**Kick-off: self-driving UV disinfection robot for hospital rooms**

A hospital service company wants robots that disinfect wards and radiology rooms with ultraviolet light between patients. Today staff must leave the whole room for this. They want a robot that shines one way only, so that people can go on working behind it. We will build 20 a year.

What it must do:
- Give 25 mJ/cm² of UV-C at 1.8 m within five minutes, in any direction it is told to treat.
- Send no direct UV to its rear. If a person enters the lit field, the lamps must go out without relying on software.
- Run 2.5 hours on a charge at an average of 210 W, from a 25.6 V supply.
- Drive at 0.4 m/s or more, climb 5% ramps, cross square door sills of 8 mm in either direction, and stop before a stair edge.
- Pass between bed and wall: at most 550 mm wide and 1,900 mm high. It must light every direction in turn without leaving an 800 mm circle.
- Weigh no more than 55 kg. One person must be able to roll a dead robot away.
- Stay upright under a push of 15% of its weight at 1.5 m height.
- Stand daily wiping and sprayed disinfectant, indoors, at 10 to 40 °C.
- Let a technician change a lamp on the ward without dismantling the robot.

Built cost should stay under €12,000, with all tooling charged to the first 20 robots.

We assemble and wire in house. Outside we have the usual suppliers: foundries, moulders, machine shops, sheet-metal and tube benders, printing bureaus, extruders, spring makers, joiners, board houses, coaters and catalogue dealers.

**Design reasoning**

## What the ward asks for

The mass budget is 45 kg. I do the force sums at 50 kg (490 N), as a tall machine full of bought units tends to grow.

- **Ramp:** 5% takes 25 N, speeding up at 0.3 m/s² takes 15 N, and rolling about 10 N. That is 50 N, or 1.9 N m at each 150 mm wheel.
- **Push:** 15% of the weight is 74 N at 1.5 m. Standing still needs a tipping arm of 0.15 × 1,500 = 225 mm all round.
- **Dose:** three 40 W tubes give about 39 W of UV-C. With a reflector I expect 0.15 mW/cm² at 1.8 m, so 25 mJ/cm² takes 167 s. At 70% output it takes 238 s. Two tubes at 70% would need 357 s, which is too long.

## One bright side, aimed by the wheels

| Question | Chosen | Rival, and why it loses |
|---|---|---|
| Direction of light | Fixed trough with one opening | All-round lamps need moving shutters to protect staff |
| Aiming | The whole robot turns on the spot | A turning head needs a bearing, a drive and mains leads across the joint |
| Driven axle | 97 mm ahead of the middle, casters behind | A central axle needs casters at both ends, and rigid front ones lift the drive wheels at a sill |
| Stance | Wheels inside a 476 mm base | A 225 mm arm puts caster swivels at 245, as the wheel can trail 20 inward. With a 57.5 sweep that is 605 mm wide, over the limit |
| Sills | Extra wheel between the casters | In reverse, casters alone need more force than the drives have |
| Base covers | Printed nylon | Eleven mould tools, counting the cap, charged to 20 robots break the cost aim |

The forward axle has a price. The tail swings at 97 + 238 = 335 mm, a 670 mm circle. That still fits 800.

## Getting the tail over a sill

Two 75 mm casters stand 242 mm behind the axle. I estimate the centre of mass 104 mm behind the axle, so they carry about 195 N going forward and 230 N in reverse, when they trail the other way. On an 8 mm step a 75 mm wheel needs 0.78 of its load as pull: 152 N forward and 180 N in reverse. The drives peak at 2 × 6 N m / 0.075 m = 160 N.

So a 120 mm wheel hangs 4 mm clear of the floor between the swivels. It meets the sill first in both directions, for about 81 N, and leaves the casters a step of only 4 mm, which takes about 115 N in reverse.

Each caster slides 10 mm on two posts against two 14 N/mm springs. They are fitted 4.5 mm short, so the four press with 252 N. That exceeds the standing load, so the column does not nod at rest.

## Wheel drives inside the track

The track is 380 mm, so motor, gearbox and wheel can only stand in line if the motor is flat. Each drive is a bought 50 W brushless motor with a 40:1 planetary gearbox, brake and encoder.

- **Torque:** 0.08 N m × 40 × 0.8 gives 2.5 N m rated against 1.9 on the ramp. The peak is 6 N m.
- **Worst sill:** in reverse the drive wheels carry 307 N at a lever of 33.7 mm. That is 10.3 N m of the 12 available. It also needs a tyre grip of 0.50.
- **Coupling:** rated 9 N m, above the 6 N m peak.
- **Axle:** 12 mm stainless. With 295 N on one wheel, 26 mm outside the outer bearing, 295 × 26 / 170 mm³ = 45 MPa, against a fatigue strength of about 240 for 303.
- **Bearings:** two 6001s, 19 mm apart, in one bored seat. The outer one sees 295 × 45 / 19 = 700 N, well inside its static rating of about 2,400 N.
- **Brakes:** 4 N m at each wheel gives 107 N, and a stop from 0.5 m/s in 58 mm. Add 20 mm for reaction. The front drop sensors lead the wheel contact by 98 mm.

The chassis is a 10 mm steel plate. It keeps weight low and takes every screw head underneath flush, leaving 16 mm of ground clearance, or 14.5 under the two nose glides.

## A column built around the tubes

The tubes are 1,149 mm long and stand at 55 mm pitch in a folded bright trough. Four slotted posts, tied by five ribs, carry the trough, the front surround and the panels. The ballasts sit low behind the reflector.

The fan blows down from a filtered inlet 1.35 m above the floor, so floor dust is not drawn in. A black hood over it stops light falling straight through.

## Pieces for twenty robots a year

Nothing in the frame or panels needs a mould or press tool.

| Family | Material | Process and what it asks |
|---|---|---|
| Base covers, cap, sensor mount | PA12 | Powder printing; walls of 3 to 4 mm, lugs and screw seats built in; outside pieces painted |
| Side panels, cheeks | ASA, 3 mm | Laser; cheeks get one hot bend |
| Chassis plate | S235 steel, 10 mm | Laser, tap, countersink, powder coat |
| Deck, foot and top plates | 6061-T6, 4 to 5 mm | Laser and tap |
| Ribs, trays, surround, back panel | 5052-H32, 2 to 3 mm | Laser and fold; holes clear of bends |
| Folded brackets and tabs | S235, 2 to 3 mm | Laser, fold, zinc |
| Reflector | 1050-H14, 1 mm | Laser and fold with its film on |
| Posts | 6063-T6 profile | Saw and tap |
| Bearing blocks | 6061-T6 | Mill; one seat for both bearings, bored from one side |
| Axles, guide posts | 303 stainless | Turn; axle seats ground |
| Caster carriers, spring bridges | 6061-T6, 8 mm | Laser and tap; carriers reamed |
| Guide bushes | Phosphor bronze | Turn |
| Seals | EPDM and sponge | Cut from profile or sheet |

Drives, casters, battery, inverter, ballasts, computer, sensors and switches are bought.

## Keeping people out of the light

Two infrared detectors face forward, each turned 35° outward. With a 150° lens each reaches past 100° on its own side. From the tubes' axes, direct light leaves the opening at up to 64°, atan(137/67); their thickness adds 3°. A detection, or a broken detector wire, latches both lamp relays off in hardware until the key is turned again.

While the robot drives, the detectors would see the room pass. They are therefore masked until 3 s after the brakes close, and only cameras and software watch.

The stop button has two contacts. Each breaks a lamp relay and a drive relay, and the brakes close.

## Cables, assembly and service

Lamp leads climb a front post; data and control leads climb the rear posts. All enter through grommets. The back panel parts from the frame at two plug pairs and an earth stud. The motors are fixed to the chassis, so no electric cable crosses a wheel or swivel joint.

Assembly runs upward: drives and casters on the chassis, then posts, electronics tray, deck, column frame, lamps, surround, back panel and cap. The battery slides in from the side. The covers go on last, with the robot on its wheels.

A tube comes out through the opening: a quarter turn, 14 mm forward, foot swung out 12°, then down. For a wheel, the covers of that side come off and it slides out through the open slot in the chassis.

A pull knob at the tail releases both brakes by cable.

## Verdict on each target

The model doesn't yet have the changes required below before release. Above all, it still has the narrow base, and it lacks the hardware lamp hold-off and the presence sensor.

- **Dose:** 167 s new, about 4 min aged; to be tested.
- **No direct UV to the rear:** the closed trough blocks it; leakage at its seams to be tested.
- **Lamps out without software:** provided when parked in a room cooler than skin, to be tested; **missed while driving**, and near 35 °C (see below). Before release, hardware must hold the lamps off for as long as the detectors are masked, and then until a presence sensor finds the new field empty, as the detectors miss a person who keeps still; the extra starts will wear the tubes. The circuit on the boards, and the sensor's type, place and reach across the whole lit field, have to be worked out.
- **Run time:** met. 768 Wh × 0.8 / 210 W = 2.9 h at 25.6 V, against 2.5.
- **Speed and ramp:** met, 0.5 m/s against 0.4, and 1.9 of 2.5 N m.
- **8 mm sills:** torque met, 10.3 of 12 N m; grip to be tested.
- **Stair edge:** 78 of 98 mm used driving forward; to be tested. **Missed in reverse** at 0.5 m/s: the tail sensor leads the trailing casters by 91 mm, but at an edge 23° askew the lead is only 55. The robot must back more slowly, or carry its rear sensors further out.
- **Size:** met, 476 of 550 mm wide, 1,690 of 1,900 high, 670 of 800 turning circle.
- **Mass:** not shown yet. The budget is 45 kg against 55, but the pieces' masses have to be added up; to be weighed.
- **Dead robot:** about 15 N at the handle on a level floor, to be tested. It must go tail first at a step, with about 160 N of lift on the handle.
- **Push:** **missed.** Wheels lift at 490 × 0.104 / 1.5 = 34 N, and I estimate that it falls sideways at about 50 N against 74. This is the price of the narrow base. Before release it must be laid out again for a 225 mm arm all round, with the drive wheels further apart and a pair of casters at each end, so that the 605 mm lie lengthwise; width, springing, sills, stair edge and turning circle have to be worked out anew.
- **Wiping and spray:** the column's level seams are filled, its upright ones backed or lapped, the base covers' filled only partly; no IP rating claimed; to be tested. The lamp opening has no pane, so the lamp holders need splash protection, and the open base seams a seal.
- **10 to 40 °C:** **missed near 35 °C**, where a room is as warm as skin and the infrared detectors can miss a person; otherwise to be tested. The presence sensor must therefore also put burning lamps out, without software.
- **Lamp change:** met, no cover comes off.
- **Cost:** not costed; prices for all pieces, tooling and assembly have to be added up against €12,000. Printed covers, laser-cut sheet, bought drives and a fixed head serve it.

design.py (build123d, millimetres) builds the pieces and their assembly, and ends with product, the parts list, where each made piece names the folder of its shop programs. Its other words: bodies: what moves as one, the first standing still; joins: how the copies of a body hold; joints: a tree, each at 0 in the pose drawn; stops: copies that meet at the end of a range; couples: gears, screws, belts and cables; rolls: how it runs on the floor; springs: their two ends; cables: drawn only; order: each copy with the way it comes from, and how far; show: about six seconds of the product at work; along: threaded on before the wire is fixed; yearly: how many are made in a year; spec: the ratings, loads, sizes and flows of such a product; drives: what moves each axis; harnesses: wires and cables with their ends, holds and runs, cut to length; tolerances: datums, sizes and fits that matter, by piece. Part 1 of 4:

FILE: design.py
"""Directional UV-C disinfection robot. x points out of the lamp opening, y to the robot's left, z up."""
import functools
import math
from collections import defaultdict

from build123d import *


# ---------------------------------------------------------------- base covers
WALL = 3
SEAM = 0.8
DRUM_R = 230
SHOULDER_Z, SHOULDER_R = 368, 12
SKIRT_TOP = 215
COLLAR_TOP, COLLAR_CORNER_R = 385, 18
FENDER_R, FENDER_Y, FENDER_EDGE_R = 112, 232, 18
SPLIT_X = 6  # between front and rear covers
FRONT_SKIRT_Y = 93
HOOD_Y, HOOD_Z = 156, 273
NOTCH_X, NOTCH_W, NOTCH_H = 189, 8, 12
SEAL_W, SEAL_STEM, SEAL_Z = 9, 3, (114, 312)
SEAT_R, PAD_R = DRUM_R - 0.3, DRUM_R - 4  # flat faces under and behind each cover screw
LIP_R, LIP_H = (224, 226.7), 7  # the skirts' lap behind the upper covers
LAP_Z, LAP_ANGLES = 228, (38, 140, 162)
TOP_SCREW_ANGLES = (48, 160)
HOOD_SCREW_Z, HOOD_SCREW_ANGLE = 317, 28
LOW_SCREW_X, LOW_SCREW_Y = -1, 103
TAIL_SCREW_ANGLE, TOE_SCREW, TOE_T = 172, (214, 0), 4  # the rear skirts' second screw, and the front skirt's toe
SCAN_SLOT, SCAN_Z = (64, 13), 337
RANGER_ANGLE, RANGER_Z, RANGER = -18, 345, (40, 11, 20)
FLANK_Z = SEAL_Z[1] + RANGER[0] / 2 + 0.5
BASE_CAMERA_ANGLE, BASE_CAMERA_Z, BASE_CAMERA = -10, 299, (52, 26, 24)
PORT_Z, PORT_Y, PORT_WINDOW = 248, 22, (84, 38)  # main switch and charge socket
RELEASE_X, DISH_D, DISH_HOLE = -212, 60, 28  # the brake release knob lies in a dish below them

# ---------------------------------------------------------------- column covers
BACK_X, FRONT_X, SIDE_Y = -193, 120, 130
PANEL_X, PANEL_GAP, PANEL_INSET = (-184, 20), 1.5, 11
CAP_Z, TOP_Z, CAP_EDGE_R = 1544, 1600, 5
TIER_GAP, TIER_SEAL = 2, 3  # white sponge fills each level seam, squeezed by a third; a panel grows 0.6 more than the posts at 40 C
TIER = (CAP_Z - COLLAR_TOP - TIER_GAP) / 3
CHEEK_LEVELS = (COLLAR_TOP + TIER_GAP, COLLAR_TOP + TIER_GAP + TIER, 1137, CAP_Z)
LEDGE = 2.7  # the collar reaches in under the panels and their seals
COLLAR_SEAL, DECK_SEAL_W = (178, 18, 4), 12  # sponge behind the collar's front, and under the shoulder's seams
CHEEK_R = 60
CHEEK_SCREW_Z = [414 + 91.5 * k for k in range(13)]
SURROUND_Y, SURROUND_WING, WING_SCREW = 91, 26, 16
WING_REACH = SURROUND_WING * math.sqrt(0.5)
RETURN_L, RETURN_ANGLE, RETURN_SCREW, ARM_TAB_W = 22, 10, 12, 18  # each wing turns back under the cheeks, splayed to slide on, and is screwed to a tab on every rib
OPENING_W, OPENING_Z = 164, (COLLAR_TOP - 0.3, 1498)
DRIP_X = FRONT_X + 2 * WALL + 1  # the lamp shelf runs out through the opening, and sheds liquid past the collar
CAP_BACK, CAP_Y = -188, 131.5
BROW_ANGLE, BROW_REACH, BROW_R = 38, 162, 60  # each facet's normal, its distance from the middle, the rounding
EYE_Y, EYE_Z = 38, 1572
DEPTH_CAMERA, DEPTH_CAMERA_Z, CAMERA_PITCH = (90, 25, 25), 1529, 45
DETECTOR_Y, DETECTOR_Z, REAR_DETECTOR_Y = 70, 1531, 62
SPLAY, WEDGE_D, WEDGE_WALL, WEDGE_L = 35, 16, 1.5, 6.5  # turned outward, the front pair sees 108 degrees to each side; direct light reaches 64
BEACON_X, BEACON_D, BEACON_FOOT, BEACON_H = -110, 66, 22, 89
GASKET_T, GASKET_STOP = 1.5, 1  # foam under the beacon, and the bosses that set its squeeze
STOP_Z, REAR_DETECTOR_Z, VENT_Z = 990, 1455, 1350  # on the back
FILTER, FILTER_T, FILTER_PITCH, FILTER_SEAT = 124, 10, 105, 3  # filter cassette for a 120 mm fan frame
HANDLE_H, HANDLE_W, HANDLE_SEAT = 40, 22, 5  # push handle
PANEL_UNITS_Y = (0, -55, 55)  # stop button, key switch and buzzer

# ---------------------------------------------------------------- running gear
AXLE_X, WHEEL_D, WHEEL_W, TRACK = 97, 150, 35, 380
AXLE_Z, AXLE_D = WHEEL_D / 2, 12
CLEARANCE, CHASSIS_T, CHASSIS_R = 16, 10, 235  # the thick plate keeps the weight low, and takes every screw head flush
TAIL_R, EDGE_T, EDGE_LEAD_ANGLE = 232, 6, 118  # a soft switching edge covers the rim where the tail swings out
FLOOR = CLEARANCE + CHASSIS_T
WHEEL_SLOT, SLOT_MOUTH, MOUTH_Y = 122, 146, 221  # open to the side, so that the wheel slides off its axle
GLIDE_AT, GLIDE_STEM, GLIDE_T = (222, 30), 5, 1.5  # catch the nose if it is pushed down; they clear a sill of 13
GEARBOX_Y, COUPLING_Y, AXLE_Y, BLOCK_Y = 103, 107, 126, 138  # stations from the middle outward; a gearmotor can back 12 out of its coupling
WHEEL_Y, WHEEL_WASHER_T = (TRACK - WHEEL_W) / 2, 3
BLOCK_W, BLOCK_T, BLOCK_LIP, BLOCK_LIP_D = 48, 30, 2.8, 24
BLOCK_DROP = AXLE_Z - FLOOR
BLOCK_SCREW, BLOCK_DOWEL, CAP_CIRCLE = 9, 19, 38
BEARING_D, BEARING_W, BEARING_Y = 28, 8, (141, 160)  # 6001-2RS in a 28 H7 seat, on 12 k6
AXLE_L, COLLAR_D = WHEEL_Y + WHEEL_W - 1 - AXLE_Y, 16
AXLE_COLLAR = (BEARING_Y[0] - AXLE_Y - 4, BEARING_Y[0] - AXLE_Y)
KEY_W, KEY_L, KEY_DEPTH, KEY_AT = 4, 20, 2.5, 60  # DIN 6885 A
COUPLING_KEY_L, COUPLING_KEY_AT, HUB_KEYWAY = 10, 5.5, 1.8  # 110 MPa on the flank at 6 N m
GEARBOX_PILOT, GEARBOX_CIRCLE = 25, 35
GEARBOX_L, MOTOR_L, BRAKE_L, ENCODER_L = 40, 27, 18, 12
MOTOR_D, BRAKE_D, ENCODER_D = 43, 38, 30
BRACKET_T, BRACKET_FOOT, BRACKET_SCREW = 3, 32, (19, 22)
LEVER_AT, LEVER_R, ABUTMENT_H, RELEASE_PULL = 13, 40, 40, 12  # each brake's hand release
CASTER_H, CASTER_D, CASTER_TRAIL, CASTER_PITCH, CASTER_PLATE_T = 100, 75, 20, 45, 2.5
REAR_CASTER, CASTER_WINDOW = (-145, 83), 116  # as far out as they can swivel inside the skirt
# The sill wheel hangs clear of the floor between the swivels, so it meets a sill before the trailing casters, either way, and leaves them a step of 4.
SILL_D, SILL_W, SILL_GAP, SILL_SLEEVE_L, SILL_PIN, SILL_SLOT = 120, 24, 4, 28, (8, 45), 100
SILL_Z = SILL_GAP + SILL_D / 2
SILL_FOOT, SILL_TOE, SILL_SCREW, SILL_EYE = 70, 8, 29, 12
GUIDE_SPAN, GUIDE_ANGLE, GUIDE_D, GUIDE_FOOT_D, TRAVEL = 144, 52, 9.8, 16, 10
CARRIER_T, CARRIER_R, CARRIER_W, BUFFER_H = 8, 40, 24, 20
SPRING_TOP = CASTER_H + CARRIER_T + TRAVEL + BUFFER_H
# At a step of 6 the wheel's load acts 55 off the bushes' middle; at a friction of 0.25 they slide up to 120.
BUSH_BORE, BUSH_SEAT, BUSH_D, BUSH_L, BUSH_FLANGE = 10, 13, 13.05, 60, (20, 2)
BUSH_TAIL, BUSH_TAIL_D = 38, 12.8  # below the carrier
GUIDE_FOOT_L, GUIDE_L = CASTER_H - BUSH_TAIL - FLOOR, SPRING_TOP - FLOOR
SPRING_D, SPRING_WIRE, SPRING_COILS, SPRING_FREE = 19, 2.25, 4, 32.5  # 14 N/mm; the four press with 250 N against a standing load of 195
SPRING_L = SPRING_TOP - CASTER_H - CARRIER_T - BUSH_FLANGE[1]

# ---------------------------------------------------------------- frame
SHEET, BACK_T, REFLECTOR_T = 2, 2, 1
PROFILE, PROFILE_BORE, END_THREAD = 20, 5, 16  # 20 x 20, slot 6
SLOT = [(10, 3.1), (8.2, 3.1), (8.2, 5.5), (6.7, 5.5), (4.2, 3)]
FRONT_POST, REAR_POST = (150, 115), (-95, 170)
DECK_Z, DECK_T, DECK_R = 355, 5, 218
FOOT_T, PLATE_T = 5, 4
FOOT_Z = DECK_Z + DECK_T
FOOT_TOP = FOOT_Z + FOOT_T
COLUMN_X, COLUMN_Y = (-164, 0), SIDE_Y - WALL - PROFILE / 2
GUSSET, GUSSET_HOLE, GUSSET_T = 28, 18, 3
RIB_Z, FLANGE_H, FLANGE_HOLE = (420, 759, 935, 1205, 1490), 20, 12  # the second takes the handle, the third lies close under the stop button
BACK_SCREW_Y, REFLECTOR_SCREW_Y = 70, 27.5
TAB_W, TAB_FOOT, TAB_HOLE = 28, 24, 17
LOW_SCREW_Z = FLOOR + FLANGE_HOLE
BARREL_W, BARREL_FOOT, BARREL_Z, BARREL_SCREWS = 34, 35, 26, [(-27, -9), (-27, 9)]  # bracket for a unit in an M16 barrel
HANGER_W, HANGER_FOOT, HANGER_SCREWS = 28, 24, [(-17, -7), (-17, 7)]  # bracket of a flank sensor
TRAY_Z, TRAY_BACK = 205, -218
BATTERY_X, BATTERY = -31, (98, 340, 160)  # slides out sideways, between rear post and wheel
FOAM_T, FOAM_SQUEEZE = 6, 2
RETAINER_W, RETAINER_H, RETAINER_LIP, RETAINER_FOOT = 80, BATTERY[2] + FOAM_T - FOAM_SQUEEZE, 28, 25
RETAINER_HOLES = [(-27, 16), (27, 16)]
BATTERY_PLAY = 1  # under the far stop's lip: only the near retainer clamps
STRAP_W, STRAP_T, STRAP_Z, STRAP_OUT, STRAP_IN = 25, 3, (30, 130), 30, 12

# ---------------------------------------------------------------- lamps and electrics
# 39 W of UV-C give about 0.15 mW/cm2 at 1.8 m with the reflector: 25 mJ/cm2 in about three minutes.
TUBE_X, TUBE_PITCH, TUBE_D, TUBE_L, PIN_PITCH = 53, 55, 16, 1149, 4.75  # T5 tube with G5 caps
TUBE_Y = (-TUBE_PITCH, 0, TUBE_PITCH)
PILLAR_H, HOLDER_H, HOLDER_PITCH, HOLDER_ENTRY, LEAD_HOLE_Y = 20, 18, 27, 9, 49
SHELF_Z, SHELF_T = FOOT_TOP + PILLAR_H, 3
SHELF_TOP = SHELF_Z + SHELF_T
HEAD_Z = SHELF_TOP + 2 * HOLDER_H + TUBE_L + 1
HEAD_TOP = HEAD_Z + PLATE_T
REFLECTOR = [(27, 62), (51, 86), (116.5, 87.5)]
GUARD_T, GUARD_Y = 1, 84.5  # terminal cover and detector shield fill the reflector's width
TERMINAL_H, TERMINAL_X, TERMINAL_FOOT, PIN_SLOT = 16.5, 64, 108, 4
SHIELD_X, SHIELD_Z, SHIELD_FLANGE = 89, 1504, 21  # a tube that is swung out passes 3 behind the shield
BALLAST, BALLAST_Z, BALLAST_PITCH = (130, 40, 28), (510, 585, 660), 142
BALLAST_PLATE_Z, BALLAST_PLATE_X = (455, 715), COLUMN_X[1] - PROFILE / 2
EARTH_STUDS = {"inlet": (-55, 470), "to frame": (20, 470), "to reflector": (-20, 700), "to back panel": (-55, 700), "to top plate": (55, 700)}  # y and z on the ballast plate
FRAME_EARTH, HEAD_EARTH, REFLECTOR_EARTH, BACK_EARTH = (-55, 85), (-62, 92), (REFLECTOR_SCREW_Y, 725), (0, 680)
FAN_X, FAN, FAN_T, FAN_PITCH = -60, 80, 25, 71.5  # 80 mm fan frame; it blows down, so filtered air from head height leaves at the wheels and keeps floor dust out
BAFFLE_H, BAFFLE_SCREW_Y = 48, 57
CABLE_HOLE, CABLE_HOLE_D, MAINS_HOLE, MAINS_HOLE_D = (-140, -45), 50, (-52, -88), 20
TRAY_HOLES, TRAY_HOLE_D, HEAD_HOLE_D = [(115, 81), (115, -81), (-135, 105), (58, -2)], 26, 14
INVERTER_X, INVERTER = 52, (105, 150, 55)
COMPUTER_AT, COMPUTER = (5, -85), (110, 110, 45)
DRIVER_AT, DRIVER = (120, 0), (60, 86, 32)
HUB_X, HUB = -40, (36, 80, 11)
POWER_BOARD_AT, POWER_BOARD = (-113, 0), (110, 160)
SWITCH_PLUG, MEGA_FIT_PEG = (-45.5, 38), (6.2, 6)  # the pegs of a Molex Mega-Fit header
RESISTOR_AT, RESISTOR_BODY, RESISTOR_PITCH = (-72, 125), (16, 50, 15), (21.4, 39.7)
IO_BOARD_AT, IO_BOARD = (5, 85), (100, 70)
BOARD_T, BOARD_INSET, STANDOFF_H = 1.6, 5, 10
BOARD_Z = TRAY_Z + STANDOFF_H
MOUNT_X, MOUNT_WALL, SCANNER_X, SCANNER_Z = 172, 4, 205, 313
# The drop sensors ring all four wheels. The front pair leads the tyres by 98; a stop from 0.5 m/s takes 20 to react and 58 to brake.
DROP_SENSORS, DROP_L, DROP_Z = [(195, 213), (195, -213), (-148, 158), (-148, -158), (-216, 0)], 35, CLEARANCE + 2
SONAR_OUT, SONAR_L, DETECTOR_L = 52.5, 22, 20  # the sonars look out past the casters, where the tail swings

CLEAR = {3: 3.4, 4: 4.5, 5: 5.5, 6: 6.6, 8: 9}
PITCH = {3: 0.5, 4: 0.7, 5: 0.8, 6: 1, 8: 1.25, 12: 1}  # M12 is the fine thread of sensor barrels
SUNK_HEADS = {5: (11.2, 3), 6: (13.44, 4)}  # ISO 10642: across, key
M3_DEPTH, M5_DEPTH, M6_DEPTH, DOWEL_DEPTH = 7, 11, 12, 8  # blind holes
DOWEL_TIGHT, DOWEL_FREE = {4: 3.98, 6: 5.98, 8: 7.98}, {4: 4.1, 6: 6.3}  # holes for m6 dowels
CLINCH_HOLE, CLINCH_HOLE_M3, INSERT_HOLE, BARREL_HOLE, PANEL_HOLE = 5.4, 4.2, 5, 16.4, 22.3
UP, DOWN, FORE, AFT, ACROSS = (0, 0, 1), (0, 0, -1), (1, 0, 0), (-1, 0, 0), (0, 1, 0)
SIDES = {"left": 1, "right": -1}
ON_FACE = (Align.CENTER, Align.CENTER, Align.MIN)
LINK = {"GND": "black", "DRIVE_EN": "green", "DRIVE_ARM": "brown", "LAMP_EN": "blue", "LAMP_ARM": "violet", "CHARGER_N": "yellow", "LAMP_SENSE": "grey",
        "DRIVE_SENSE": "pink", "STOP_A_SENSE": "orange", "STOP_B_SENSE": "orange", "BATTERY_SENSE": "white", "LAMP_AMPS": "grey", "BRAKE_AMPS": "pink",
        "DRIVE_GO": "green", "KEY_ON": "yellow", "+5V": "red"}  # between the two boards


# ================================================================ places, and hole patterns under the covers
def facing(at, out, across=None):
    """The place at a point whose z points along out, and whose x along across."""
    return Plane(origin=at, z_dir=out, x_dir=across).location


def radial(angle, r, z):
    """A place on the drum that looks outward, with its y up."""
    c, s = math.cos(math.radians(angle)), math.sin(math.radians(angle))
    return facing((r * c, r * s, z), (c, s, 0), (-s, c, 0))


def both(*points):
    """Each point of the left side, and its twin on the right."""
    return [(x, s * y) for x, y in points for s in (1, -1)]


def corners(centre, length, width):
    return [(centre[0] + i * length / 2, centre[1] + j * width / 2) for i in (-1, 1) for j in (-1, 1)]


def circle_of(d, count, start=45):
    return [(d / 2 * math.cos(math.radians(start + 360 * k / count)), d / 2 * math.sin(math.radians(start + 360 * k / count))) for k in range(count)]


def board_holes(size, centre=(0, 0)):
    """Four corners, and the middle of each long side of a long board."""
    length, width = (v - 2 * BOARD_INSET for v in size)
    return corners(centre, length, width) + [(centre[0] + i * length / 2, centre[1]) for i in (-1, 1) if width > 120]


def wing(side, z, out=0):
    """A cheek screw's place on the surround's slanted wing."""
    k = math.sqrt(0.5)
    return facing((FRONT_X + (out - WING_SCREW) * k, side * (SURROUND_Y + (out + WING_SCREW) * k), z), (k, side * k, 0))


def wing_return(side, z=0):
    """A rib screw's place on the surround's return, with x forward along it."""
    c, s = math.cos(math.radians(RETURN_ANGLE)), math.sin(math.radians(RETURN_ANGLE))
    return facing((FRONT_X - WING_REACH, side * (SURROUND_Y + WING_REACH), z), (s, side * c, 0), (c, -side * s, 0)) * Pos(-RETURN_SCREW, 0)


def by_return(side, ahead, inside):
    """A point in plan, so far ahead of that screw and inside the return's outer face."""
    return tuple((wing_return(side) * Pos(ahead, 0, -inside)).position)[:2]


def eye(side):
    """A head camera's seat on the brow."""
    c, s = math.cos(math.radians(BROW_ANGLE)), math.sin(math.radians(BROW_ANGLE))
    return facing(((BROW_REACH - EYE_Y * s) / c, side * EYE_Y, EYE_Z), (c, side * s, 0), (-side * s, c, 0)) * Pos(0, 0, 0.5)


def splayed(side):
    """Where a front detector's axis passes the middle of the surround's sheet."""
    return Pos(FRONT_X - SHEET / 2, side * DETECTOR_Y, DETECTOR_Z) * Rot(0, 0, side * SPLAY) * facing((0, 0, 0), FORE, (0, side, 0))


def carrier_place(side):
    """A caster's swivel axis, with x along its guide posts and y outward."""
    return Pos(REAR_CASTER[0], side * REAR_CASTER[1], CASTER_H) * Rot(0, 0, 90 + side * (GUIDE_ANGLE - 90))


WEDGE_SEAT = WEDGE_L + SHEET / 2 / math.cos(math.radians(SPLAY))
FLANK_SEATS = [facing((SPLIT_X, s * (DRUM_R + 1 - RANGER[2]), FLANK_Z), (0, s, 0), UP) for s in SIDES.values()]
HANGERS = [facing((SPLIT_X, seat.position.Y, DECK_Z), DOWN, seat.z_axis.direction) for seat in FLANK_SEATS]
EDGE_LEAD = radial(EDGE_LEAD_ANGLE, TAIL_R, CLEARANCE + CHASSIS_T / 2)
SILL_AXLE = facing((REAR_CASTER[0], 0, SILL_Z), (0, -1, 0), FORE)
SILL_SCREWS = corners((REAR_CASTER[0], 0), 2 * SILL_SCREW, SILL_SLEEVE_L + CARRIER_T)
SONAR_BRACKET = Pos(0, SONAR_OUT, CARRIER_T) * Rot(0, 0, 90)  # on the spring bridge
BARREL_SEAT = facing((0, 0, BARREL_Z), FORE, ACROSS)
SONARS = [carrier_place(s) * Pos(0, 0, SPRING_TOP - CASTER_H) * SONAR_BRACKET * BARREL_SEAT for s in SIDES.values()]
RELEASE_BRACKET = facing((RELEASE_X, 0, TRAY_Z), DOWN, AFT)
RELEASE_AT = RELEASE_BRACKET * BARREL_SEAT
BASE_POSTS = both(FRONT_POST, REAR_POST)
COLUMN_POSTS = both(*[(x, COLUMN_Y) for x in COLUMN_X])
BASE_GUSSETS = [facing((x, y, FLOOR), UP, way) * Pos(PROFILE / 2, 0) for (x, y), way in zip(BASE_POSTS, [(0, 1, 0), (0, -1, 0), AFT, AFT])]
COLUMN_GUSSETS = [facing((x, y, FOOT_TOP), UP, way) * Pos(PROFILE / 2, 0) for (x, y), way in zip(COLUMN_POSTS, [FORE, FORE, AFT, AFT])]
DECK_TABS = [radial(s * a, PAD_R, DECK_Z) * Rot(90, 0, 0) * Rot(0, 0, 90) for a in TOP_SCREW_ANGLES for s in (1, -1)]
NOSE_TABS = [Pos(AXLE_X + FENDER_R - 2 * WALL, s * LOW_SCREW_Y, FLOOR) for s in (1, -1)]
TAIL_TABS = [Rot(0, 0, s * TAIL_SCREW_ANGLE) * Pos(PAD_R, 0, FLOOR) for s in (1, -1)]
FOOT_TABS = [facing((FRONT_X - SHEET, y, FOOT_TOP), UP, FORE) for y in (TUBE_PITCH / 2, -TUBE_PITCH / 2)]
HEAD_TABS = [facing((FRONT_X - SHEET, y, HEAD_Z), DOWN, FORE) for y in (TUBE_PITCH / 2, -TUBE_PITCH / 2)]


def under(places, x, y=0):
    """Where the point x, y of each of these places lies in plan."""
    return [tuple((at * Pos(x, y)).position)[:2] for at in places]


COLUMN_BOLTS, COLUMN_DOWELS = corners((-15, 0), 200, 200), [(-165, 30), (72, 30)]
PILLARS = both((36, 28), (100, 64))
FAN_SCREWS, BAFFLE_SCREWS = corners((FAN_X, 0), FAN_PITCH, FAN_PITCH), both((FAN_X, BAFFLE_SCREW_Y))
FOOT_M4 = PILLARS + FAN_SCREWS + BAFFLE_SCREWS + under(FOOT_TABS, -TAB_HOLE) + [FRAME_EARTH]
HOLDER_SCREWS = [(TUBE_X, y + s * HOLDER_PITCH / 2) for y in TUBE_Y for s in (1, -1)]
INVERTER_SCREWS = corners((INVERTER_X, 0), 70, INVERTER[1] + 12)
COMPUTER_SCREWS = corners(COMPUTER_AT, 80, COMPUTER[1] + 12)
DRIVER_SCREWS = corners(DRIVER_AT, DRIVER[0] + 12, 60)
HUB_SCREWS = both((HUB_X, HUB[1] / 2 + 6))
CAP_SCREWS = both((-135, 100), (45, 105))
MOUNT_SCREWS = both((MOUNT_X - 9, 82))
BEACON_SCREWS = circle_of(48, 3, 0)
DETECTOR_HOLES = both((100, 54))
SHIELD_SCREWS = both((SHIELD_X - 13, TUBE_PITCH / 2))
RESISTOR_LUGS = [(s * RESISTOR_PITCH[0] / 2, s * RESISTOR_PITCH[1] / 2) for s in (1, -1)]
RESISTOR_SCREWS = [(RESISTOR_AT[0] + x, RESISTOR_AT[1] + y) for x, y in RESISTOR_LUGS]
BLOCK_SCREWS = corners((AXLE_X, 0), 2 * BLOCK_SCREW, 2 * BLOCK_Y + BLOCK_T)
BLOCK_DOWELS = corners((AXLE_X, 0), 2 * BLOCK_DOWEL, 2 * BLOCK_Y + BLOCK_T)
BRACKET_SCREWS = corners((AXLE_X, 0), 2 * BRACKET_SCREW[0], 2 * (GEARBOX_Y + BRACKET_SCREW[1]))
RETAINER_SCREWS = both(*[(BATTERY_X + x, BATTERY[1] / 2 + y) for x, y in RETAINER_HOLES])
GUIDE_SCREWS = [p for s in SIDES.values() for x in (-1, 1) for p in under([carrier_place(s)], x * GUIDE_SPAN / 2)]
FILTER_SCREWS = corners((0, 0), FILTER_PITCH, FILTER_PITCH)
BALLAST_PLATE_SCREW_Z = (BALLAST_PLATE_Z[0] + 15, BALLAST_PLATE_Z[1] - 15)
PANEL_LEVELS = [COLLAR_TOP + TIER_GAP + k * TIER for k in range(3)]
PANEL_SCREW_Z = [level + z for level in PANEL_LEVELS for z in (PANEL_INSET, TIER - TIER_GAP - PANEL_INSET)]
LEAD_HOLES = [(y, z) for z in (SHELF_TOP + HOLDER_ENTRY, HEAD_Z - HOLDER_ENTRY) for y in (-LEAD_HOLE_Y, 0, LEAD_HOLE_Y)]


# ================================================================ features
def rod(d, z0, z1, at=Location(), mode=Mode.ADD):
    """A cylinder along the z of a place."""
    with Locations(at * Pos(0, 0, z0)):
        Cylinder(d / 2, z1 - z0, align=ON_FACE, mode=mode)


def bore(d, z0, z1, at=Location()):
    rod(d, z0, z1, at, Mode.SUBTRACT)


def holes(d, points, z0=-1, z1=8, at=Location()):
    with Locations(*[at * Pos(x, y, z0) for x, y in points]):
        Cylinder(d / 2, z1 - z0, align=ON_FACE, mode=Mode.SUBTRACT)


def sunk_holes(d, points, z, way):
    """Holes for countersunk screws in the face at z, which looks this way."""
    with Locations(*[facing((x, y, z), way) for x, y in points]):
        CounterSinkHole(CLEAR[d] / 2, SUNK_HEADS[d][0] / 2, counter_sink_angle=90)


def block(xs, ys, zs, at=Location(), mode=Mode.ADD):
    """A box between two values on each axis of a place."""
    with Locations(at * Pos(*(sum(v) / 2 for v in (xs, ys, zs)))):
        Box(*(abs(v[1] - v[0]) for v in (xs, ys, zs)), mode=mode)


def pad(width, height, r, z0, z1, at=Location(), mode=Mode.ADD):
    """A rounded rectangle drawn along the z of a place."""
    with BuildSketch(Plane(at * Pos(0, 0, z0))) as outline:
        RectangleRounded(width, height, r)
    extrude(outline.sketch, z1 - z0, mode=mode)


def blind_thread(d, depth, at):
    """A tapped hole below a face, with the tap drill three pitches deeper."""
    core, deep = d - PITCH[d], depth + 3 * PITCH[d]
    with BuildSketch(Plane(at * Plane.XZ.location)) as half:
        Polygon((0, 0), (0, -deep - 0.18 * core), (core / 2, -deep), (core / 2, -depth), (d / 2, -depth), (d / 2, 0), align=None)
    revolve(half.sketch, at.z_axis, mode=Mode.SUBTRACT)


def rounded(points, plane=Plane.XY):
    """A sketch through corners (x, y) or (x, y, radius)."""
    area = sum(a[0] * b[1] - a[1] * b[0] for a, b in zip(points, [*points[1:], points[0]]))
    with BuildSketch(plane) as outline:
        Polygon(*[p[:2] for p in points[::1 if area > 0 else -1]], align=None)
        for x, y, r in (p for p in points if len(p) > 2):
            fillet(outline.vertices().sort_by_distance((x, y, 0))[0], r)
    return outline.sketch


def symmetric(half):
    """An outline from its left half."""
    return [*half, *[(p[0], -p[1], *p[2:]) for p in reversed(half) if p[1]]]


def folded(points, t, plane, z0, z1, r=None):
    """Bent sheet: one face runs through the points and the thickness lies to its left; r is the inside radius."""
    r = r or t
    spots = [Vector(p) for p in points]
    lefts = [Vector(0, 0, 1).cross(b - a).normalized() for a, b in zip(spots, spots[1:])]
    near, far = [], []
    for p, a, b in zip(spots, [lefts[0], *lefts], [*lefts, lefts[-1]]):
        q, turn = p + (a + b) * (t / (1 + a.dot(b))), a.cross(b).Z
        radii = [(), ()] if abs(turn) < 1e-6 else [(r + t,), (r,)][::1 if turn > 0 else -1]
        near.append((p.X, p.Y, *radii[0]))
        far.append((q.X, q.Y, *radii[1]))
    extrude(rounded(near + far[::-1], plane.offset(z0)), z1 - z0, dir=plane.z_dir)


def flange(at, out, width, height, t=SHEET):
    """A flange bent up from a flat sheet; at is the middle of its outer face in plan."""
    section = Plane(origin=(*at, 0), x_dir=out, z_dir=Vector(out).cross(Vector(UP)))
    folded([(-2 * t - 1, 0), (0, 0), (0, height)], t, section, -width / 2, width / 2)


def turned(points):
    """Revolves (radius, z) corners about z."""
    revolve(rounded(points, Plane.XZ), Axis.Z)


# ================================================================ base covers
WING_LINE = FRONT_X + SURROUND_Y  # x + y along the surround's wings


def column_plan(grow, front, z, corner_r):
    """The column's outline, grown all round."""
    line, half = WING_LINE + (WALL + grow) * math.sqrt(2), SIDE_Y + grow
    return rounded(symmetric([(front, line - front, 4 + grow), (line - half, half, CHEEK_R + grow), (BACK_X + 2 - grow, half, corner_r)]), Plane.XY.offset(z))


def base_body(inset):
    """Drum, fenders and collar as one solid; with an inset, the room inside them."""
    with BuildPart() as body:
        turned([(0, FLOOR - inset), (DRUM_R - inset, FLOOR - inset), (DRUM_R - inset, SHOULDER_Z - inset, SHOULDER_R - inset), (0, SHOULDER_Z - inset)])
        with BuildPart() as fenders:
            with BuildSketch(Plane.XZ):
                with Locations((AXLE_X, AXLE_Z)):
                    Circle(FENDER_R - inset)
                    Rectangle(2 * FENDER_R, FENDER_R, align=(Align.CENTER, Align.MAX), mode=Mode.SUBTRACT)
                    Rectangle(2 * (FENDER_R - inset), BLOCK_DROP + inset, align=(Align.CENTER, Align.MAX))
            extrude(amount=FENDER_Y - inset, both=True)
            rims = [e for f in fenders.faces().filter_by(Plane.XZ) for e in f.edges() if e.center().Z > FLOOR + 1]
            fillet(rims, FENDER_EDGE_R - inset)
        foot = SHOULDER_Z - 2 * SHOULDER_R
        extrude(column_plan(WALL - inset, FRONT_X + 2 * WALL - inset, foot, COLLAR_CORNER_R - inset), COLLAR_TOP + inset - foot)
    return body.part


def cover_screw_seat(angle, z, hole=CLEAR[4]):
    """A flat pad inside the drum, a spot face outside, and the hole."""
    rod(10, PAD_R, DRUM_R - 1, radial(angle, 0, z))
    bore(9, SEAT_R, DRUM_R + 1, radial(angle, 0, z))
    bore(hole, PAD_R - 1, DRUM_R, radial(angle, 0, z))


@functools.cache
def base_shell():
    """The whole skin of the base, from which its covers are cut."""
    outside, inside = base_body(0), base_body(WALL)
    with BuildPart() as shell:
        add(outside)
        add(inside, mode=Mode.SUBTRACT)
        for s in SIDES.values():
            seam = Pos(SPLIT_X, 0)
            block((-SEAL_STEM / 2, SEAL_STEM / 2), (s * (DRUM_R - 5), s * (DRUM_R + 5)), SEAL_Z, seam, Mode.SUBTRACT)
            block((-SEAL_W / 2 - 0.2, SEAL_W / 2 + 0.2), (s * DRUM_R, s * (DRUM_R + 5)), SEAL_Z, seam, Mode.SUBTRACT)
    return shell.part


@functools.cache
def skirt_ring():
    """The skin below the waist seam, with its lap and lugs."""
    shell = base_shell()
    with BuildPart() as ring:
        add(shell)
        split(bisect_by=Plane.XY.offset(SKIRT_TOP), keep=Keep.BOTTOM)
        turned([(LIP_R[0], SKIRT_TOP - 5), (DRUM_R - 2, SKIRT_TOP - 9), (DRUM_R - 2, SKIRT_TOP), (LIP_R[1], SKIRT_TOP), (LIP_R[1], SKIRT_TOP + LIP_H), (LIP_R[0], SKIRT_TOP + LIP_H)])
        for lug in (radial(s * a, 0, LAP_Z) for a in LAP_ANGLES for s in SIDES.values()):
            block((-6, 6), (SKIRT_TOP - 4 - LAP_Z, 6), (PAD_R - 9, PAD_R), lug)
            bore(INSERT_HOLE, PAD_R - 10, PAD_R + 1, lug)
    return ring.part


@functools.cache
def upper_ring():
    """The skin above the waist seam, with its screw seats and openings."""
    shell = base_shell()
    with BuildPart() as ring:
        add(shell)
        split(bisect_by=Plane.XY.offset(SKIRT_TOP + SEAM), keep=Keep.TOP)
        extrude(column_plan(1, FRONT_X + WALL + 1, COLLAR_TOP, COLLAR_CORNER_R - 2), -WALL)
        extrude(column_plan(-LEDGE, FRONT_X + WALL, COLLAR_TOP, COLLAR_CORNER_R - WALL - LEDGE), -WALL, mode=Mode.SUBTRACT)
        for seat in FLANK_SEATS:
            pad(RANGER[0] + 3, RANGER[1] + 2, 4, 0, RANGER[2], seat, Mode.SUBTRACT)
        for s in SIDES.values():
            for angle in LAP_ANGLES:
                cover_screw_seat(s * angle, LAP_Z)
            for angle in TOP_SCREW_ANGLES:
                cover_screw_seat(s * angle, DECK_Z - FLANGE_HOLE)
            cover_screw_seat(s * HOOD_SCREW_ANGLE, HOOD_SCREW_Z)
        through = (DRUM_R - 12, DRUM_R + 2)
        pad(*SCAN_SLOT, 6, *through, radial(0, 0, SCAN_Z), Mode.SUBTRACT)
        pad(RANGER[0] + 4, RANGER[1] + 1.5, 5, *through, radial(RANGER_ANGLE, 0, RANGER_Z), Mode.SUBTRACT)
        pad(BASE_CAMERA[0] + 3, BASE_CAMERA[1] + 2, 9, *through, radial(BASE_CAMERA_ANGLE, 0, BASE_CAMERA_Z), Mode.SUBTRACT)
        pad(*PORT_WINDOW, 10, *through, radial(180, 0, PORT_Z), Mode.SUBTRACT)
    return ring.part


FAR = 400
HOOD_X = FRONT_X + 2 * WALL + 2


def hood_zone(grow, mode):
    block((HOOD_X - grow, FAR), (-HOOD_Y - grow, HOOD_Y + grow), (HOOD_Z - grow, FAR), mode=mode)


def fender_front_screw(side):
    return facing((AXLE_X + FENDER_R, side * LOW_SCREW_Y, LOW_SCREW_Z), FORE)


def fender_rear_screw(side):
    return facing((LOW_SCREW_X, side * FENDER_Y, LOW_SCREW_Z), (0, side, 0))


def make_front_skirt():
    ring = skirt_ring()
    with BuildPart() as skirt:
        add(ring)
        block((0, FAR), (-FRONT_SKIRT_Y, FRONT_SKIRT_Y), (0, FAR), mode=Mode.INTERSECT)
        face = AXLE_X + FENDER_R - WALL
        for s in SIDES.values():  # lugs between the fenders and the floor tabs
            high = (LOW_SCREW_Z - 7, LOW_SCREW_Z + 7)
            block((face - WALL, face), (s * (FRONT_SKIRT_Y - 4), s * (LOW_SCREW_Y + 7)), high)
            block((face - WALL, face + 3.8), (s * (FRONT_SKIRT_Y - 6), s * FRONT_SKIRT_Y), high)
            bore(CLEAR[5], -12, 0, fender_front_screw(s))
        block((TOE_SCREW[0] - 8, DRUM_R - 2), (-12, 12), (FLOOR, FLOOR + TOE_T))
        holes(CLEAR[5], [TOE_SCREW], FLOOR, FLOOR + TOE_T)
    return skirt.part


def fender(side):
    ring = skirt_ring()
    with BuildPart() as cover:
        add(ring)
        block((SPLIT_X + SEAM / 2, FAR), (FRONT_SKIRT_Y + SEAM, FAR), (0, FAR), mode=Mode.INTERSECT)
        high = (LOW_SCREW_Z - 7, LOW_SCREW_Z + 7)
        block((LOW_SCREW_X - 6, SPLIT_X + 14), (PAD_R - 8, PAD_R), high)  # lug behind the rear skirt
        block((SPLIT_X + 1, SPLIT_X + 14), (PAD_R - 1, FENDER_Y - 1), high)
        bore(INSERT_HOLE, -15, 0, fender_rear_screw(1))
        bore(CLEAR[5], -WALL - 1, 1, fender_front_screw(1))
        for s in (1, -1):  # pegs that find the mouth of the wheel slot
            xs = [AXLE_X + s * (SLOT_MOUTH / 2 - inset) for inset in (0.6, 9)]
            block(xs, (MOUTH_Y + 0.4, FENDER_Y - WALL), (FLOOR - 5, FLOOR))
            block(xs, (MOUTH_Y + 0.4, FENDER_Y - 1), (FLOOR, FLOOR + 10))
        pad(NOTCH_W, 2 * NOTCH_H, 3, -5, 1, facing((NOTCH_X, FENDER_Y, FLOOR), (0, 1, 0), FORE), Mode.SUBTRACT)
        if side < 0:
            mirror(about=Plane.XZ, mode=Mode.REPLACE)
    return cover.part


def rear_skirt(side):
    ring, deep = skirt_ring(), DRUM_R + RELEASE_X
    with BuildPart() as cover:
        add(ring)
        with Locations(RELEASE_AT * Pos(0, 0, 1)):  # the release knob's dish
            Cone(DISH_D / 2 - 6, DISH_D / 2 + 1, deep - 3.5, align=ON_FACE)
        with Locations(RELEASE_AT * Pos(0, 0, 1 + WALL)):
            Cone(DISH_D / 2 - 8, DISH_D / 2 - 1, deep - WALL, align=ON_FACE, mode=Mode.SUBTRACT)
        bore(DISH_HOLE, 0, deep, RELEASE_AT)
        block((-FAR, SPLIT_X - SEAM / 2), (SEAM / 2, FAR), (0, FAR), mode=Mode.INTERSECT)
        rod(10, PAD_R - FENDER_Y, -1, fender_rear_screw(1))
        bore(CLEAR[4], -8, 1, fender_rear_screw(1))
        cover_screw_seat(TAIL_SCREW_ANGLE, LOW_SCREW_Z, CLEAR[5])
        with Locations(SONARS[0] * Pos(0, 0, 6)):  # flared for the sonar's beam
            Cone(10, 24, 8, align=ON_FACE, mode=Mode.SUBTRACT)
        if side < 0:
            mirror(about=Plane.XZ, mode=Mode.REPLACE)
    return cover.part


def front_cover(side):
    ring = upper_ring()
    with BuildPart() as cover:
        add(ring)
        block((SPLIT_X + SEAM / 2, FAR), (SEAM / 2, FAR), (0, FAR), mode=Mode.INTERSECT)
        hood_zone(SEAM, Mode.SUBTRACT)
        if side < 0:
            mirror(about=Plane.XZ, mode=Mode.REPLACE)
    return cover.part


def rear_cover(side):
    ring = upper_ring()
    with BuildPart() as cover:
        add(ring)
        block((-FAR, SPLIT_X - SEAM / 2), (SEAM / 2, FAR), (0, FAR), mode=Mode.INTERSECT)
        if side < 0:
            mirror(about=Plane.XZ, mode=Mode.REPLACE)
    return cover.part


def make_left_fender():
    return fender(1)


def make_right_fender():
    return fender(-1)


def make_left_rear_skirt():
    return rear_skirt(1)


def make_right_rear_skirt():
    return rear_skirt(-1)


def make_left_front_cover():
    return front_cover(1)


def make_right_front_cover():
    return front_cover(-1)


def make_left_rear_cover():
    return rear_cover(1)


def make_right_rear_cover():
    return rear_cover(-1)


def make_sensor_hood():
    ring = upper_ring()
    with BuildPart() as hood:
        add(ring)
        hood_zone(0, Mode.INTERSECT)
    return hood.part


SEAL_SECTION = symmetric([(2.5, SEAL_W / 2 - 2), (1, SEAL_W / 2), (0, SEAL_W / 2), (0, SEAL_STEM / 2), (-WALL, SEAL_STEM / 2)])


def make_base_seam_trim():
    with BuildPart() as seal:
        extrude(rounded(SEAL_SECTION), SEAL_Z[1] - SEAL_Z[0])
    return seal.part


def make_deck_seal():
    """Closed-cell sponge on the deck, under the seams of the shoulder."""
    half, near, far = DECK_SEAL_W / 2, SIDE_Y - 1, SIDE_Y + 6
    line = WING_LINE + 4
    with BuildPart() as seal:
        extrude(rounded(symmetric([(HOOD_X + half, HOOD_Y - half), (FAR, HOOD_Y - half), (FAR, HOOD_Y + half), (HOOD_X - half, HOOD_Y + half), (HOOD_X - half, line + 12 - HOOD_X + half),
                                   (line + 12 - far, far), (SPLIT_X + half, far), (SPLIT_X + half, FAR), (SPLIT_X - half, FAR)])), FOAM_T)
        extrude(rounded(symmetric([(HOOD_X - half, line - HOOD_X + half), (line - near, near), (-FAR, near)])), FOAM_T, mode=Mode.SUBTRACT)
        rod(2 * DECK_R, 0, FOAM_T, mode=Mode.INTERSECT)
    return seal.part


def make_collar_seal():
    """Closes the slot between the collar and the foot of the lamp face."""
    with BuildPart() as seal:
        pad(*COLLAR_SEAL[:2], 1, 0, COLLAR_SEAL[2], Pos(0, COLLAR_TOP - COLLAR_SEAL[1] / 2))
        holes(9, [(y, FOOT_TOP + FLANGE_HOLE) for _, y in under(FOOT_TABS, 0)])
    return seal.part


# ================================================================ column covers
PANEL_W, PANEL_H = PANEL_X[1] - PANEL_X[0], TIER - TIER_GAP
SEAM_STRIP = (20, 2, CAP_Z - COLLAR_TOP - 2)


def make_column_seam_strip():
    """Black rubber behind the upright seam, which keeps the light in."""
    with BuildPart() as strip:
        Box(*SEAM_STRIP, align=ON_FACE)
    return strip.part


def make_side_panel():
    with BuildPart() as panel:
        pad(PANEL_W, PANEL_H, 1, 0, WALL)
        holes(CLEAR[5], corners((0, 0), COLUMN_X[1] - COLUMN_X[0], PANEL_H - 2 * PANEL_INSET))  # wide, as ASA grows more than the posts
    return panel.part


def sponge_strip(length):
    with BuildPart() as seal:
        Box(length, WALL, TIER_SEAL, align=ON_FACE)
    return seal.part


def make_panel_seal():
    return sponge_strip(PANEL_W + PANEL_GAP)


def make_door_foot_seal():
    return sponge_strip(2 * (SIDE_Y - 8))  # between back panel and collar


def cheek_wall(height):
    inner = SIDE_Y - WALL
    folded([(PANEL_X[1] + PANEL_GAP, inner), (WING_LINE - inner, inner), (FRONT_X - 1.5, SURROUND_Y + 1.5)], WALL, Plane.XY, 0, height, CHEEK_R - WALL)


def make_cheek_seal():
    with BuildPart() as seal:
        cheek_wall(TIER_SEAL)
    return seal.part


def cheek(tier, side):
    """One tier of the rounded front corner, bent hot from sheet."""
    low, high = CHEEK_LEVELS[tier], CHEEK_LEVELS[tier + 1] - TIER_GAP
    with BuildPart() as panel:
        cheek_wall(high - low)
        for z in (z for z in CHEEK_SCREW_Z if low < z < high):
            bore(3.9, -1, WALL + 1, wing(1, z - low))
        if side < 0:
            mirror(about=Plane.XZ, mode=Mode.REPLACE)
    return panel.part


def make_left_lower_cheek():
    return cheek(0, 1)


def make_left_middle_cheek():
    return cheek(1, 1)


def make_left_upper_cheek():
    return cheek(2, 1)


def make_right_lower_cheek():
    return cheek(0, -1)


def make_right_middle_cheek():
    return cheek(1, -1)


def make_right_upper_cheek():
    return cheek(2, -1)


def make_opening_surround():
    front = facing((FRONT_X, 0, 0), FORE, (0, 1, 0))
    with BuildPart() as frame:
        folded(symmetric([by_return(-1, RETURN_SCREW - RETURN_L, 0), (FRONT_X - WING_REACH, -SURROUND_Y - WING_REACH), (FRONT_X, -SURROUND_Y)]), SHEET, Plane.XY, FOOT_TOP + 1, HEAD_Z - 1)
        pad(OPENING_W, OPENING_Z[1] - OPENING_Z[0], 1, -3, 1, front * Pos(0, sum(OPENING_Z) / 2), Mode.SUBTRACT)
        holes(CLEAR[4], [(y, z) for _, y in under(FOOT_TABS, 0) for z in (FOOT_TOP + FLANGE_HOLE, HEAD_Z - FLANGE_HOLE)], -3, 1, front)
        holes(CLEAR[3], [(s * CAMERA_PITCH / 2, DEPTH_CAMERA_Z) for s in (1, -1)], -3, 1, front)
        for s in SIDES.values():
            pad(16.4, 12.3, 6.1, -3, 1, front * Pos(s * DETECTOR_Y, DETECTOR_Z), Mode.SUBTRACT)
        with Locations(*[wing(s, z) for s in (1, -1) for z in CHEEK_SCREW_Z]):
            Cylinder(CLINCH_HOLE_M3 / 2, 3 * SHEET, mode=Mode.SUBTRACT)
        with Locations(*[wing_return(s, z + FLANGE_HOLE) for s in (1, -1) for z in RIB_Z]):
            Cylinder(CLEAR[5] / 2, 3 * SHEET, mode=Mode.SUBTRACT)
    return frame.part


def make_detector_wedge():
    """One on each side of the surround; z = 0 takes the detector's flange or nut."""
    with BuildPart() as wedge:
        rod(WEDGE_D, 0, 2 * WEDGE_L)
        bore(WEDGE_D - 2 * WEDGE_WALL, 0, 2 * WEDGE_L)
        split(bisect_by=Plane(Pos(0, 0, WEDGE_L) * Rot(0, -SPLAY, 0)), keep=Keep.BOTTOM)
    return wedge.part


BACK_HALF, BACK_TOP = SIDE_Y - WALL - 0.3, CAP_Z - 2
DOOR_SEAL_SECTION = [(0, 0), (0, -8), (-1.2, -8), (-1.2, 1), (CAP_BACK - BACK_X - 0.4, 3), (CAP_BACK - BACK_X - 0.4, 2.3), (10, 2.3), (10, 0)]


def make_door_seal():
    """Closes the gap between back panel and cap, and sheds liquid outward; its section."""
    with BuildPart() as seal:
        extrude(rounded(DOOR_SEAL_SECTION), 2 * BACK_HALF)
    return seal.part

def make_back_panel():
    edge, lip = BACK_HALF, COLUMN_X[0] - PROFILE / 2 - 2
    back = facing((BACK_X, 0, 0), FORE, (0, 1, 0))
    with BuildPart() as panel:
        folded(symmetric([(lip, edge), (BACK_X, edge)]), BACK_T, Plane.XY, COLLAR_TOP + TIER_GAP, BACK_TOP)
        holes(CLEAR[5], [(s * BACK_SCREW_Y, z + FLANGE_HOLE) for z in RIB_Z for s in (1, -1)], -1, 3, back)
        holes(PANEL_HOLE, [(y, STOP_Z) for y in PANEL_UNITS_Y], -1, 3, back)  # IEC 60947-5-1 mounting hole
        holes(12.3, [(s * REAR_DETECTOR_Y, REAR_DETECTOR_Z) for s in (1, -1)], -1, 3, back)
        holes(CLEAR[4], [BACK_EARTH], -1, 3, back)
        holes(CLINCH_HOLE, FILTER_SCREWS, -1, 3, back * Pos(0, VENT_Z))
        with BuildSketch(Plane(back * Pos(0, VENT_Z))):  # air inlet behind the filter
            with GridLocations(54, 10, 2, 9):
                SlotOverall(50, 6)
        extrude(amount=BACK_T, mode=Mode.SUBTRACT)
    return panel.part


def cap_plan(inset, z):
    c, s = math.cos(math.radians(BROW_ANGLE)), math.sin(math.radians(BROW_ANGLE))
    reach, half = BROW_REACH - inset, CAP_Y - inset
    return rounded(symmetric([(reach / c, 0, BROW_R - inset), ((reach - half * s) / c, half, BROW_R - inset), (CAP_BACK + inset, half, 7 - inset)]), Plane.XY.offset(z))


def make_cap():
    with BuildPart() as cap:
        extrude(cap_plan(0, CAP_Z), TOP_Z - CAP_Z)
        fillet(cap.edges().group_by(Axis.Z)[-1], CAP_EDGE_R)
        extrude(cap_plan(WALL, CAP_Z + WALL), TOP_Z - CAP_Z - 2 * WALL, mode=Mode.SUBTRACT)
        mouth, half = FRONT_X + WALL, CAP_Y - WALL  # open over the column, floored under the brow
        extrude(rounded(symmetric([(mouth, WING_LINE + 2 - mouth), (WING_LINE + 2 - half, half, CHEEK_R - WALL), (CAP_BACK + WALL, half, 4)]), Plane.XY.offset(CAP_Z)), WALL, mode=Mode.SUBTRACT)
        pad(50, 20, 4, CAP_Z, CAP_Z + WALL, Pos(FRONT_X, 0), Mode.SUBTRACT)  # for the depth camera's plug
        for s in SIDES.values():
            rod(25, -7, 0, eye(s))
            bore(BARREL_HOLE, -8, 1, eye(s))
        for x, y in CAP_SCREWS:
            rod(13, HEAD_TOP, TOP_Z - 1, Pos(x, y))
        with Locations(*[(x, y, TOP_Z) for x, y in CAP_SCREWS]):
            CounterBoreHole(CLEAR[4] / 2 + 0.25, 4.5, WALL, TOP_Z - HEAD_TOP)
        for x, y in BEACON_SCREWS:
            rod(9, TOP_Z - 1, TOP_Z + GASKET_STOP, Pos(BEACON_X + x, y))
        holes(CLEAR[4], BEACON_SCREWS, TOP_Z - 4, TOP_Z + 2, Pos(BEACON_X, 0))
        bore(14, TOP_Z - 4, TOP_Z + 1, Pos(BEACON_X, 0))
    return cap.part


def make_beacon_gasket():
    with BuildPart() as gasket:
        rod(BEACON_D, 0, GASKET_T)
        bore(30, 0, GASKET_T)
        holes(10, BEACON_SCREWS)
    return gasket.part


# ================================================================ base frame
def make_chassis_plate():
    nose = AXLE_X + FENDER_R + 2
    with BuildPart() as plate:
        extrude(rounded(symmetric([(CHASSIS_R + 1, 0, CHASSIS_R), (nose, CHASSIS_R, 12), (0, CHASSIS_R)])), CHASSIS_T)
        Cylinder(TAIL_R, CHASSIS_T, 180, rotation=(0, 0, 90), align=None)
        pad(36, 10, 4, 0, CHASSIS_T, Rot(0, 0, EDGE_LEAD_ANGLE) * Pos(TAIL_R, 0), Mode.SUBTRACT)
        pad(SILL_SLOT, SILL_SLEEVE_L, 8, 0, CHASSIS_T, Pos(REAR_CASTER[0], 0), Mode.SUBTRACT)
        for s in SIDES.values():
            edge = Pos(AXLE_X, s * CHASSIS_R)
            pad(WHEEL_SLOT, 2 * (CHASSIS_R - WHEEL_Y + 4), 5, 0, CHASSIS_T, edge, Mode.SUBTRACT)
            pad(SLOT_MOUTH, 2 * (CHASSIS_R - MOUTH_Y), 1, 0, CHASSIS_T, edge, Mode.SUBTRACT)
            pad(NOTCH_W, 24, 3, 0, CHASSIS_T, Pos(NOTCH_X, s * CHASSIS_R), Mode.SUBTRACT)
        for d, points in ((CASTER_WINDOW, both(REAR_CASTER)), (12, DROP_SENSORS), (GLIDE_STEM, both(GLIDE_AT)), (DOWEL_FREE[4], BLOCK_DOWELS),
                          (5, BRACKET_SCREWS + RETAINER_SCREWS + under(BASE_GUSSETS, GUSSET_HOLE)), (4, [TOE_SCREW, *SILL_SCREWS, *under(NOSE_TABS + TAIL_TABS, -TAB_HOLE)])):
            holes(d, points, 0, CHASSIS_T)
        sunk_holes(6, BASE_POSTS + BLOCK_SCREWS, 0, DOWN)
        sunk_holes(5, GUIDE_SCREWS, 0, DOWN)
    return plate.part


def profile_outline():
    """The slotted section: four like sides with broken corners."""
    half = PROFILE / 2
    side = [(half, 0.8 - half), *[(u, -v) for u, v in SLOT], *SLOT[::-1], (half, half - 0.8)]
    return [(u * c - v * s, u * s + v * c) for c, s in ((1, 0), (0, 1), (-1, 0), (0, -1)) for u, v in side]


def post(length):
    with BuildPart() as bar:
        extrude(rounded(profile_outline()), length)
        bore(PROFILE_BORE, 0, length)
        bore(6, 0, END_THREAD)
        bore(6, length - END_THREAD, length)
    return bar.part


def make_base_post():
    return post(DECK_Z - FLOOR)


def make_column_post():
    return post(HEAD_Z - FOOT_TOP)


def air_and_cable_ways():
    holes(FAN - 4, [(FAN_X, 0)])
    holes(CABLE_HOLE_D, [CABLE_HOLE])
    holes(MAINS_HOLE_D, [MAINS_HOLE])


def make_deck_plate():
    with BuildPart() as plate:
        rod(2 * DECK_R, 0, DECK_T)
        air_and_cable_ways()
        holes(CLEAR[6], BASE_POSTS)
        holes(CLEAR[8], COLUMN_BOLTS)
        holes(DOWEL_TIGHT[6], COLUMN_DOWELS)
        holes(13, COLUMN_POSTS)  # room for the heads and tips under the foot plate
        holes(7, FOOT_M4 + under(COLUMN_GUSSETS, GUSSET_HOLE))
        holes(CLEAR[5], MOUNT_SCREWS)
        holes(4, INVERTER_SCREWS + under(DECK_TABS, -TAB_HOLE) + [p for screw in HANGER_SCREWS for p in under(HANGERS, *screw)])
    return plate.part


def make_cover_tab():
    with BuildPart() as tab:
        folded([(-TAB_FOOT, 0), (0, 0), (0, FLANGE_H)], SHEET, Plane.XZ, -TAB_W / 2, TAB_W / 2)
        holes(CLEAR[4], [(-TAB_HOLE, 0)])
        bore(CLINCH_HOLE, -3, 1, facing((0, 0, FLANGE_HOLE), FORE))
    return tab.part


def make_barrel_bracket():
    with BuildPart() as bracket:
        folded([(-BARREL_FOOT, 0), (0, 0), (0, BARREL_Z + 14)], SHEET, Plane.XZ, -BARREL_W / 2, BARREL_W / 2)
        holes(CLEAR[4], BARREL_SCREWS)
        bore(BARREL_HOLE, -3, 1, BARREL_SEAT)
    return bracket.part


def make_sensor_hanger():
    drop = DECK_Z - FLANK_Z
    seat = facing((0, 0, drop), FORE, UP)
    with BuildPart() as hanger:
        folded([(-HANGER_FOOT, 0), (0, 0), (0, drop + RANGER[0] / 2)], SHEET, Plane.XZ, -HANGER_W / 2, HANGER_W / 2)
        holes(CLEAR[4], HANGER_SCREWS)
        holes(CLEAR[3], SENSOR_SCREWS, -3, 1, seat)
        bore(12, -3, 1, seat)
    return hanger.part


def make_battery_tray():
    half = BATTERY[0] / 2 + 1 + BRACKET_T
    with BuildPart() as tray:
        pad(2 * (half - 2 * BRACKET_T), BATTERY[1] + 2 * RETAINER_FOOT, 5, 0, BRACKET_T)
        for s in (1, -1):
            flange((s * half, 0), (s, 0, 0), 280, 24, BRACKET_T)
        holes(CLEAR[5], [(x - BATTERY_X, y) for x, y in RETAINER_SCREWS])
    return tray.part


def battery_bracket(height):
    """Stands against the battery's end at y = 0, with its lip over the top; the wide holes let it be set."""
    folded([(-RETAINER_LIP, height), (0, height), (0, 0), (RETAINER_FOOT, 0)], BRACKET_T, Plane.YZ, -RETAINER_W / 2, RETAINER_W / 2)
    holes(CLEAR[6], RETAINER_HOLES)


def make_battery_stop():
    with BuildPart() as stop:
        battery_bracket(BATTERY[2] + BATTERY_PLAY)
    return stop.part


def make_battery_retainer():
    with BuildPart() as retainer:
        battery_bracket(RETAINER_H)
        pad(STRAP_W + 7, STRAP_Z[1] - STRAP_Z[0] + 14, 4, -1, BRACKET_T + 1, facing((0, 0, sum(STRAP_Z) / 2), ACROSS, FORE), Mode.SUBTRACT)  # for the pull strap
    return retainer.part


def make_battery_pad():
    with BuildPart() as foam:
        pad(RETAINER_W - 4, 20, 2, 0, FOAM_T)
    return foam.part


def make_electronics_tray():
    front, rear = FRONT_POST[1] - PROFILE / 2, REAR_POST[1] - PROFILE / 2
    bend, port_w = 2 * SHEET, PORT_WINDOW[0] + 8
    with BuildPart() as tray:
        extrude(rounded(symmetric([(168, front - bend, 3), (98, front - bend, 5), (70, rear - bend, 10), (-130, rear - bend, 10), (-170, 125, 10), (TRAY_BACK + bend + 4, port_w / 2), (TRAY_BACK + bend, port_w / 2)])), SHEET)
        for (x, y) in both((FRONT_POST[0], front), (REAR_POST[0], rear)):
            out = (0, math.copysign(1, y), 0)
            flange((x, y), out, PROFILE, FLANGE_H)
            bore(CLEAR[5], -3, 1, facing((x, y, FLANGE_HOLE), out))
        flange((TRAY_BACK, 0), AFT, port_w, PORT_Z - TRAY_Z + 24)
        for s in SIDES.values():
            bore(PANEL_HOLE, -3, 1, facing((TRAY_BACK, s * PORT_Y, PORT_Z - TRAY_Z), AFT))
        holes(TRAY_HOLE_D, TRAY_HOLES, -1, 3)
        holes(CLINCH_HOLE_M3, board_holes(POWER_BOARD, POWER_BOARD_AT) + board_holes(IO_BOARD, IO_BOARD_AT) + RESISTOR_SCREWS, -1, 3)
        holes(CLINCH_HOLE, COMPUTER_SCREWS + DRIVER_SCREWS + [p for screw in BARREL_SCREWS for p in under([RELEASE_BRACKET], *screw)], -1, 3)
    return tray.part


def laminate(size):
    pad(*size, 3, 0, BOARD_T)
    holes(3.2, board_holes(size))


def make_power_board():
    with BuildPart() as board:
        laminate(POWER_BOARD)
        holes(3, [(SWITCH_PLUG[0] + s * MEGA_FIT_PEG[0], SWITCH_PLUG[1] - MEGA_FIT_PEG[1]) for s in (1, -1)])
    return board.part


def make_io_board():
    with BuildPart() as board:
        laminate(IO_BOARD)
    return board.part


BASE_CAMERA_SEAT = radial(BASE_CAMERA_ANGLE, DRUM_R - BASE_CAMERA[2], BASE_CAMERA_Z)
RANGER_SEAT = radial(RANGER_ANGLE, DRUM_R - 1 - RANGER[2], RANGER_Z)
SENSOR_SCREWS = [(-13, 0), (13, 0)]
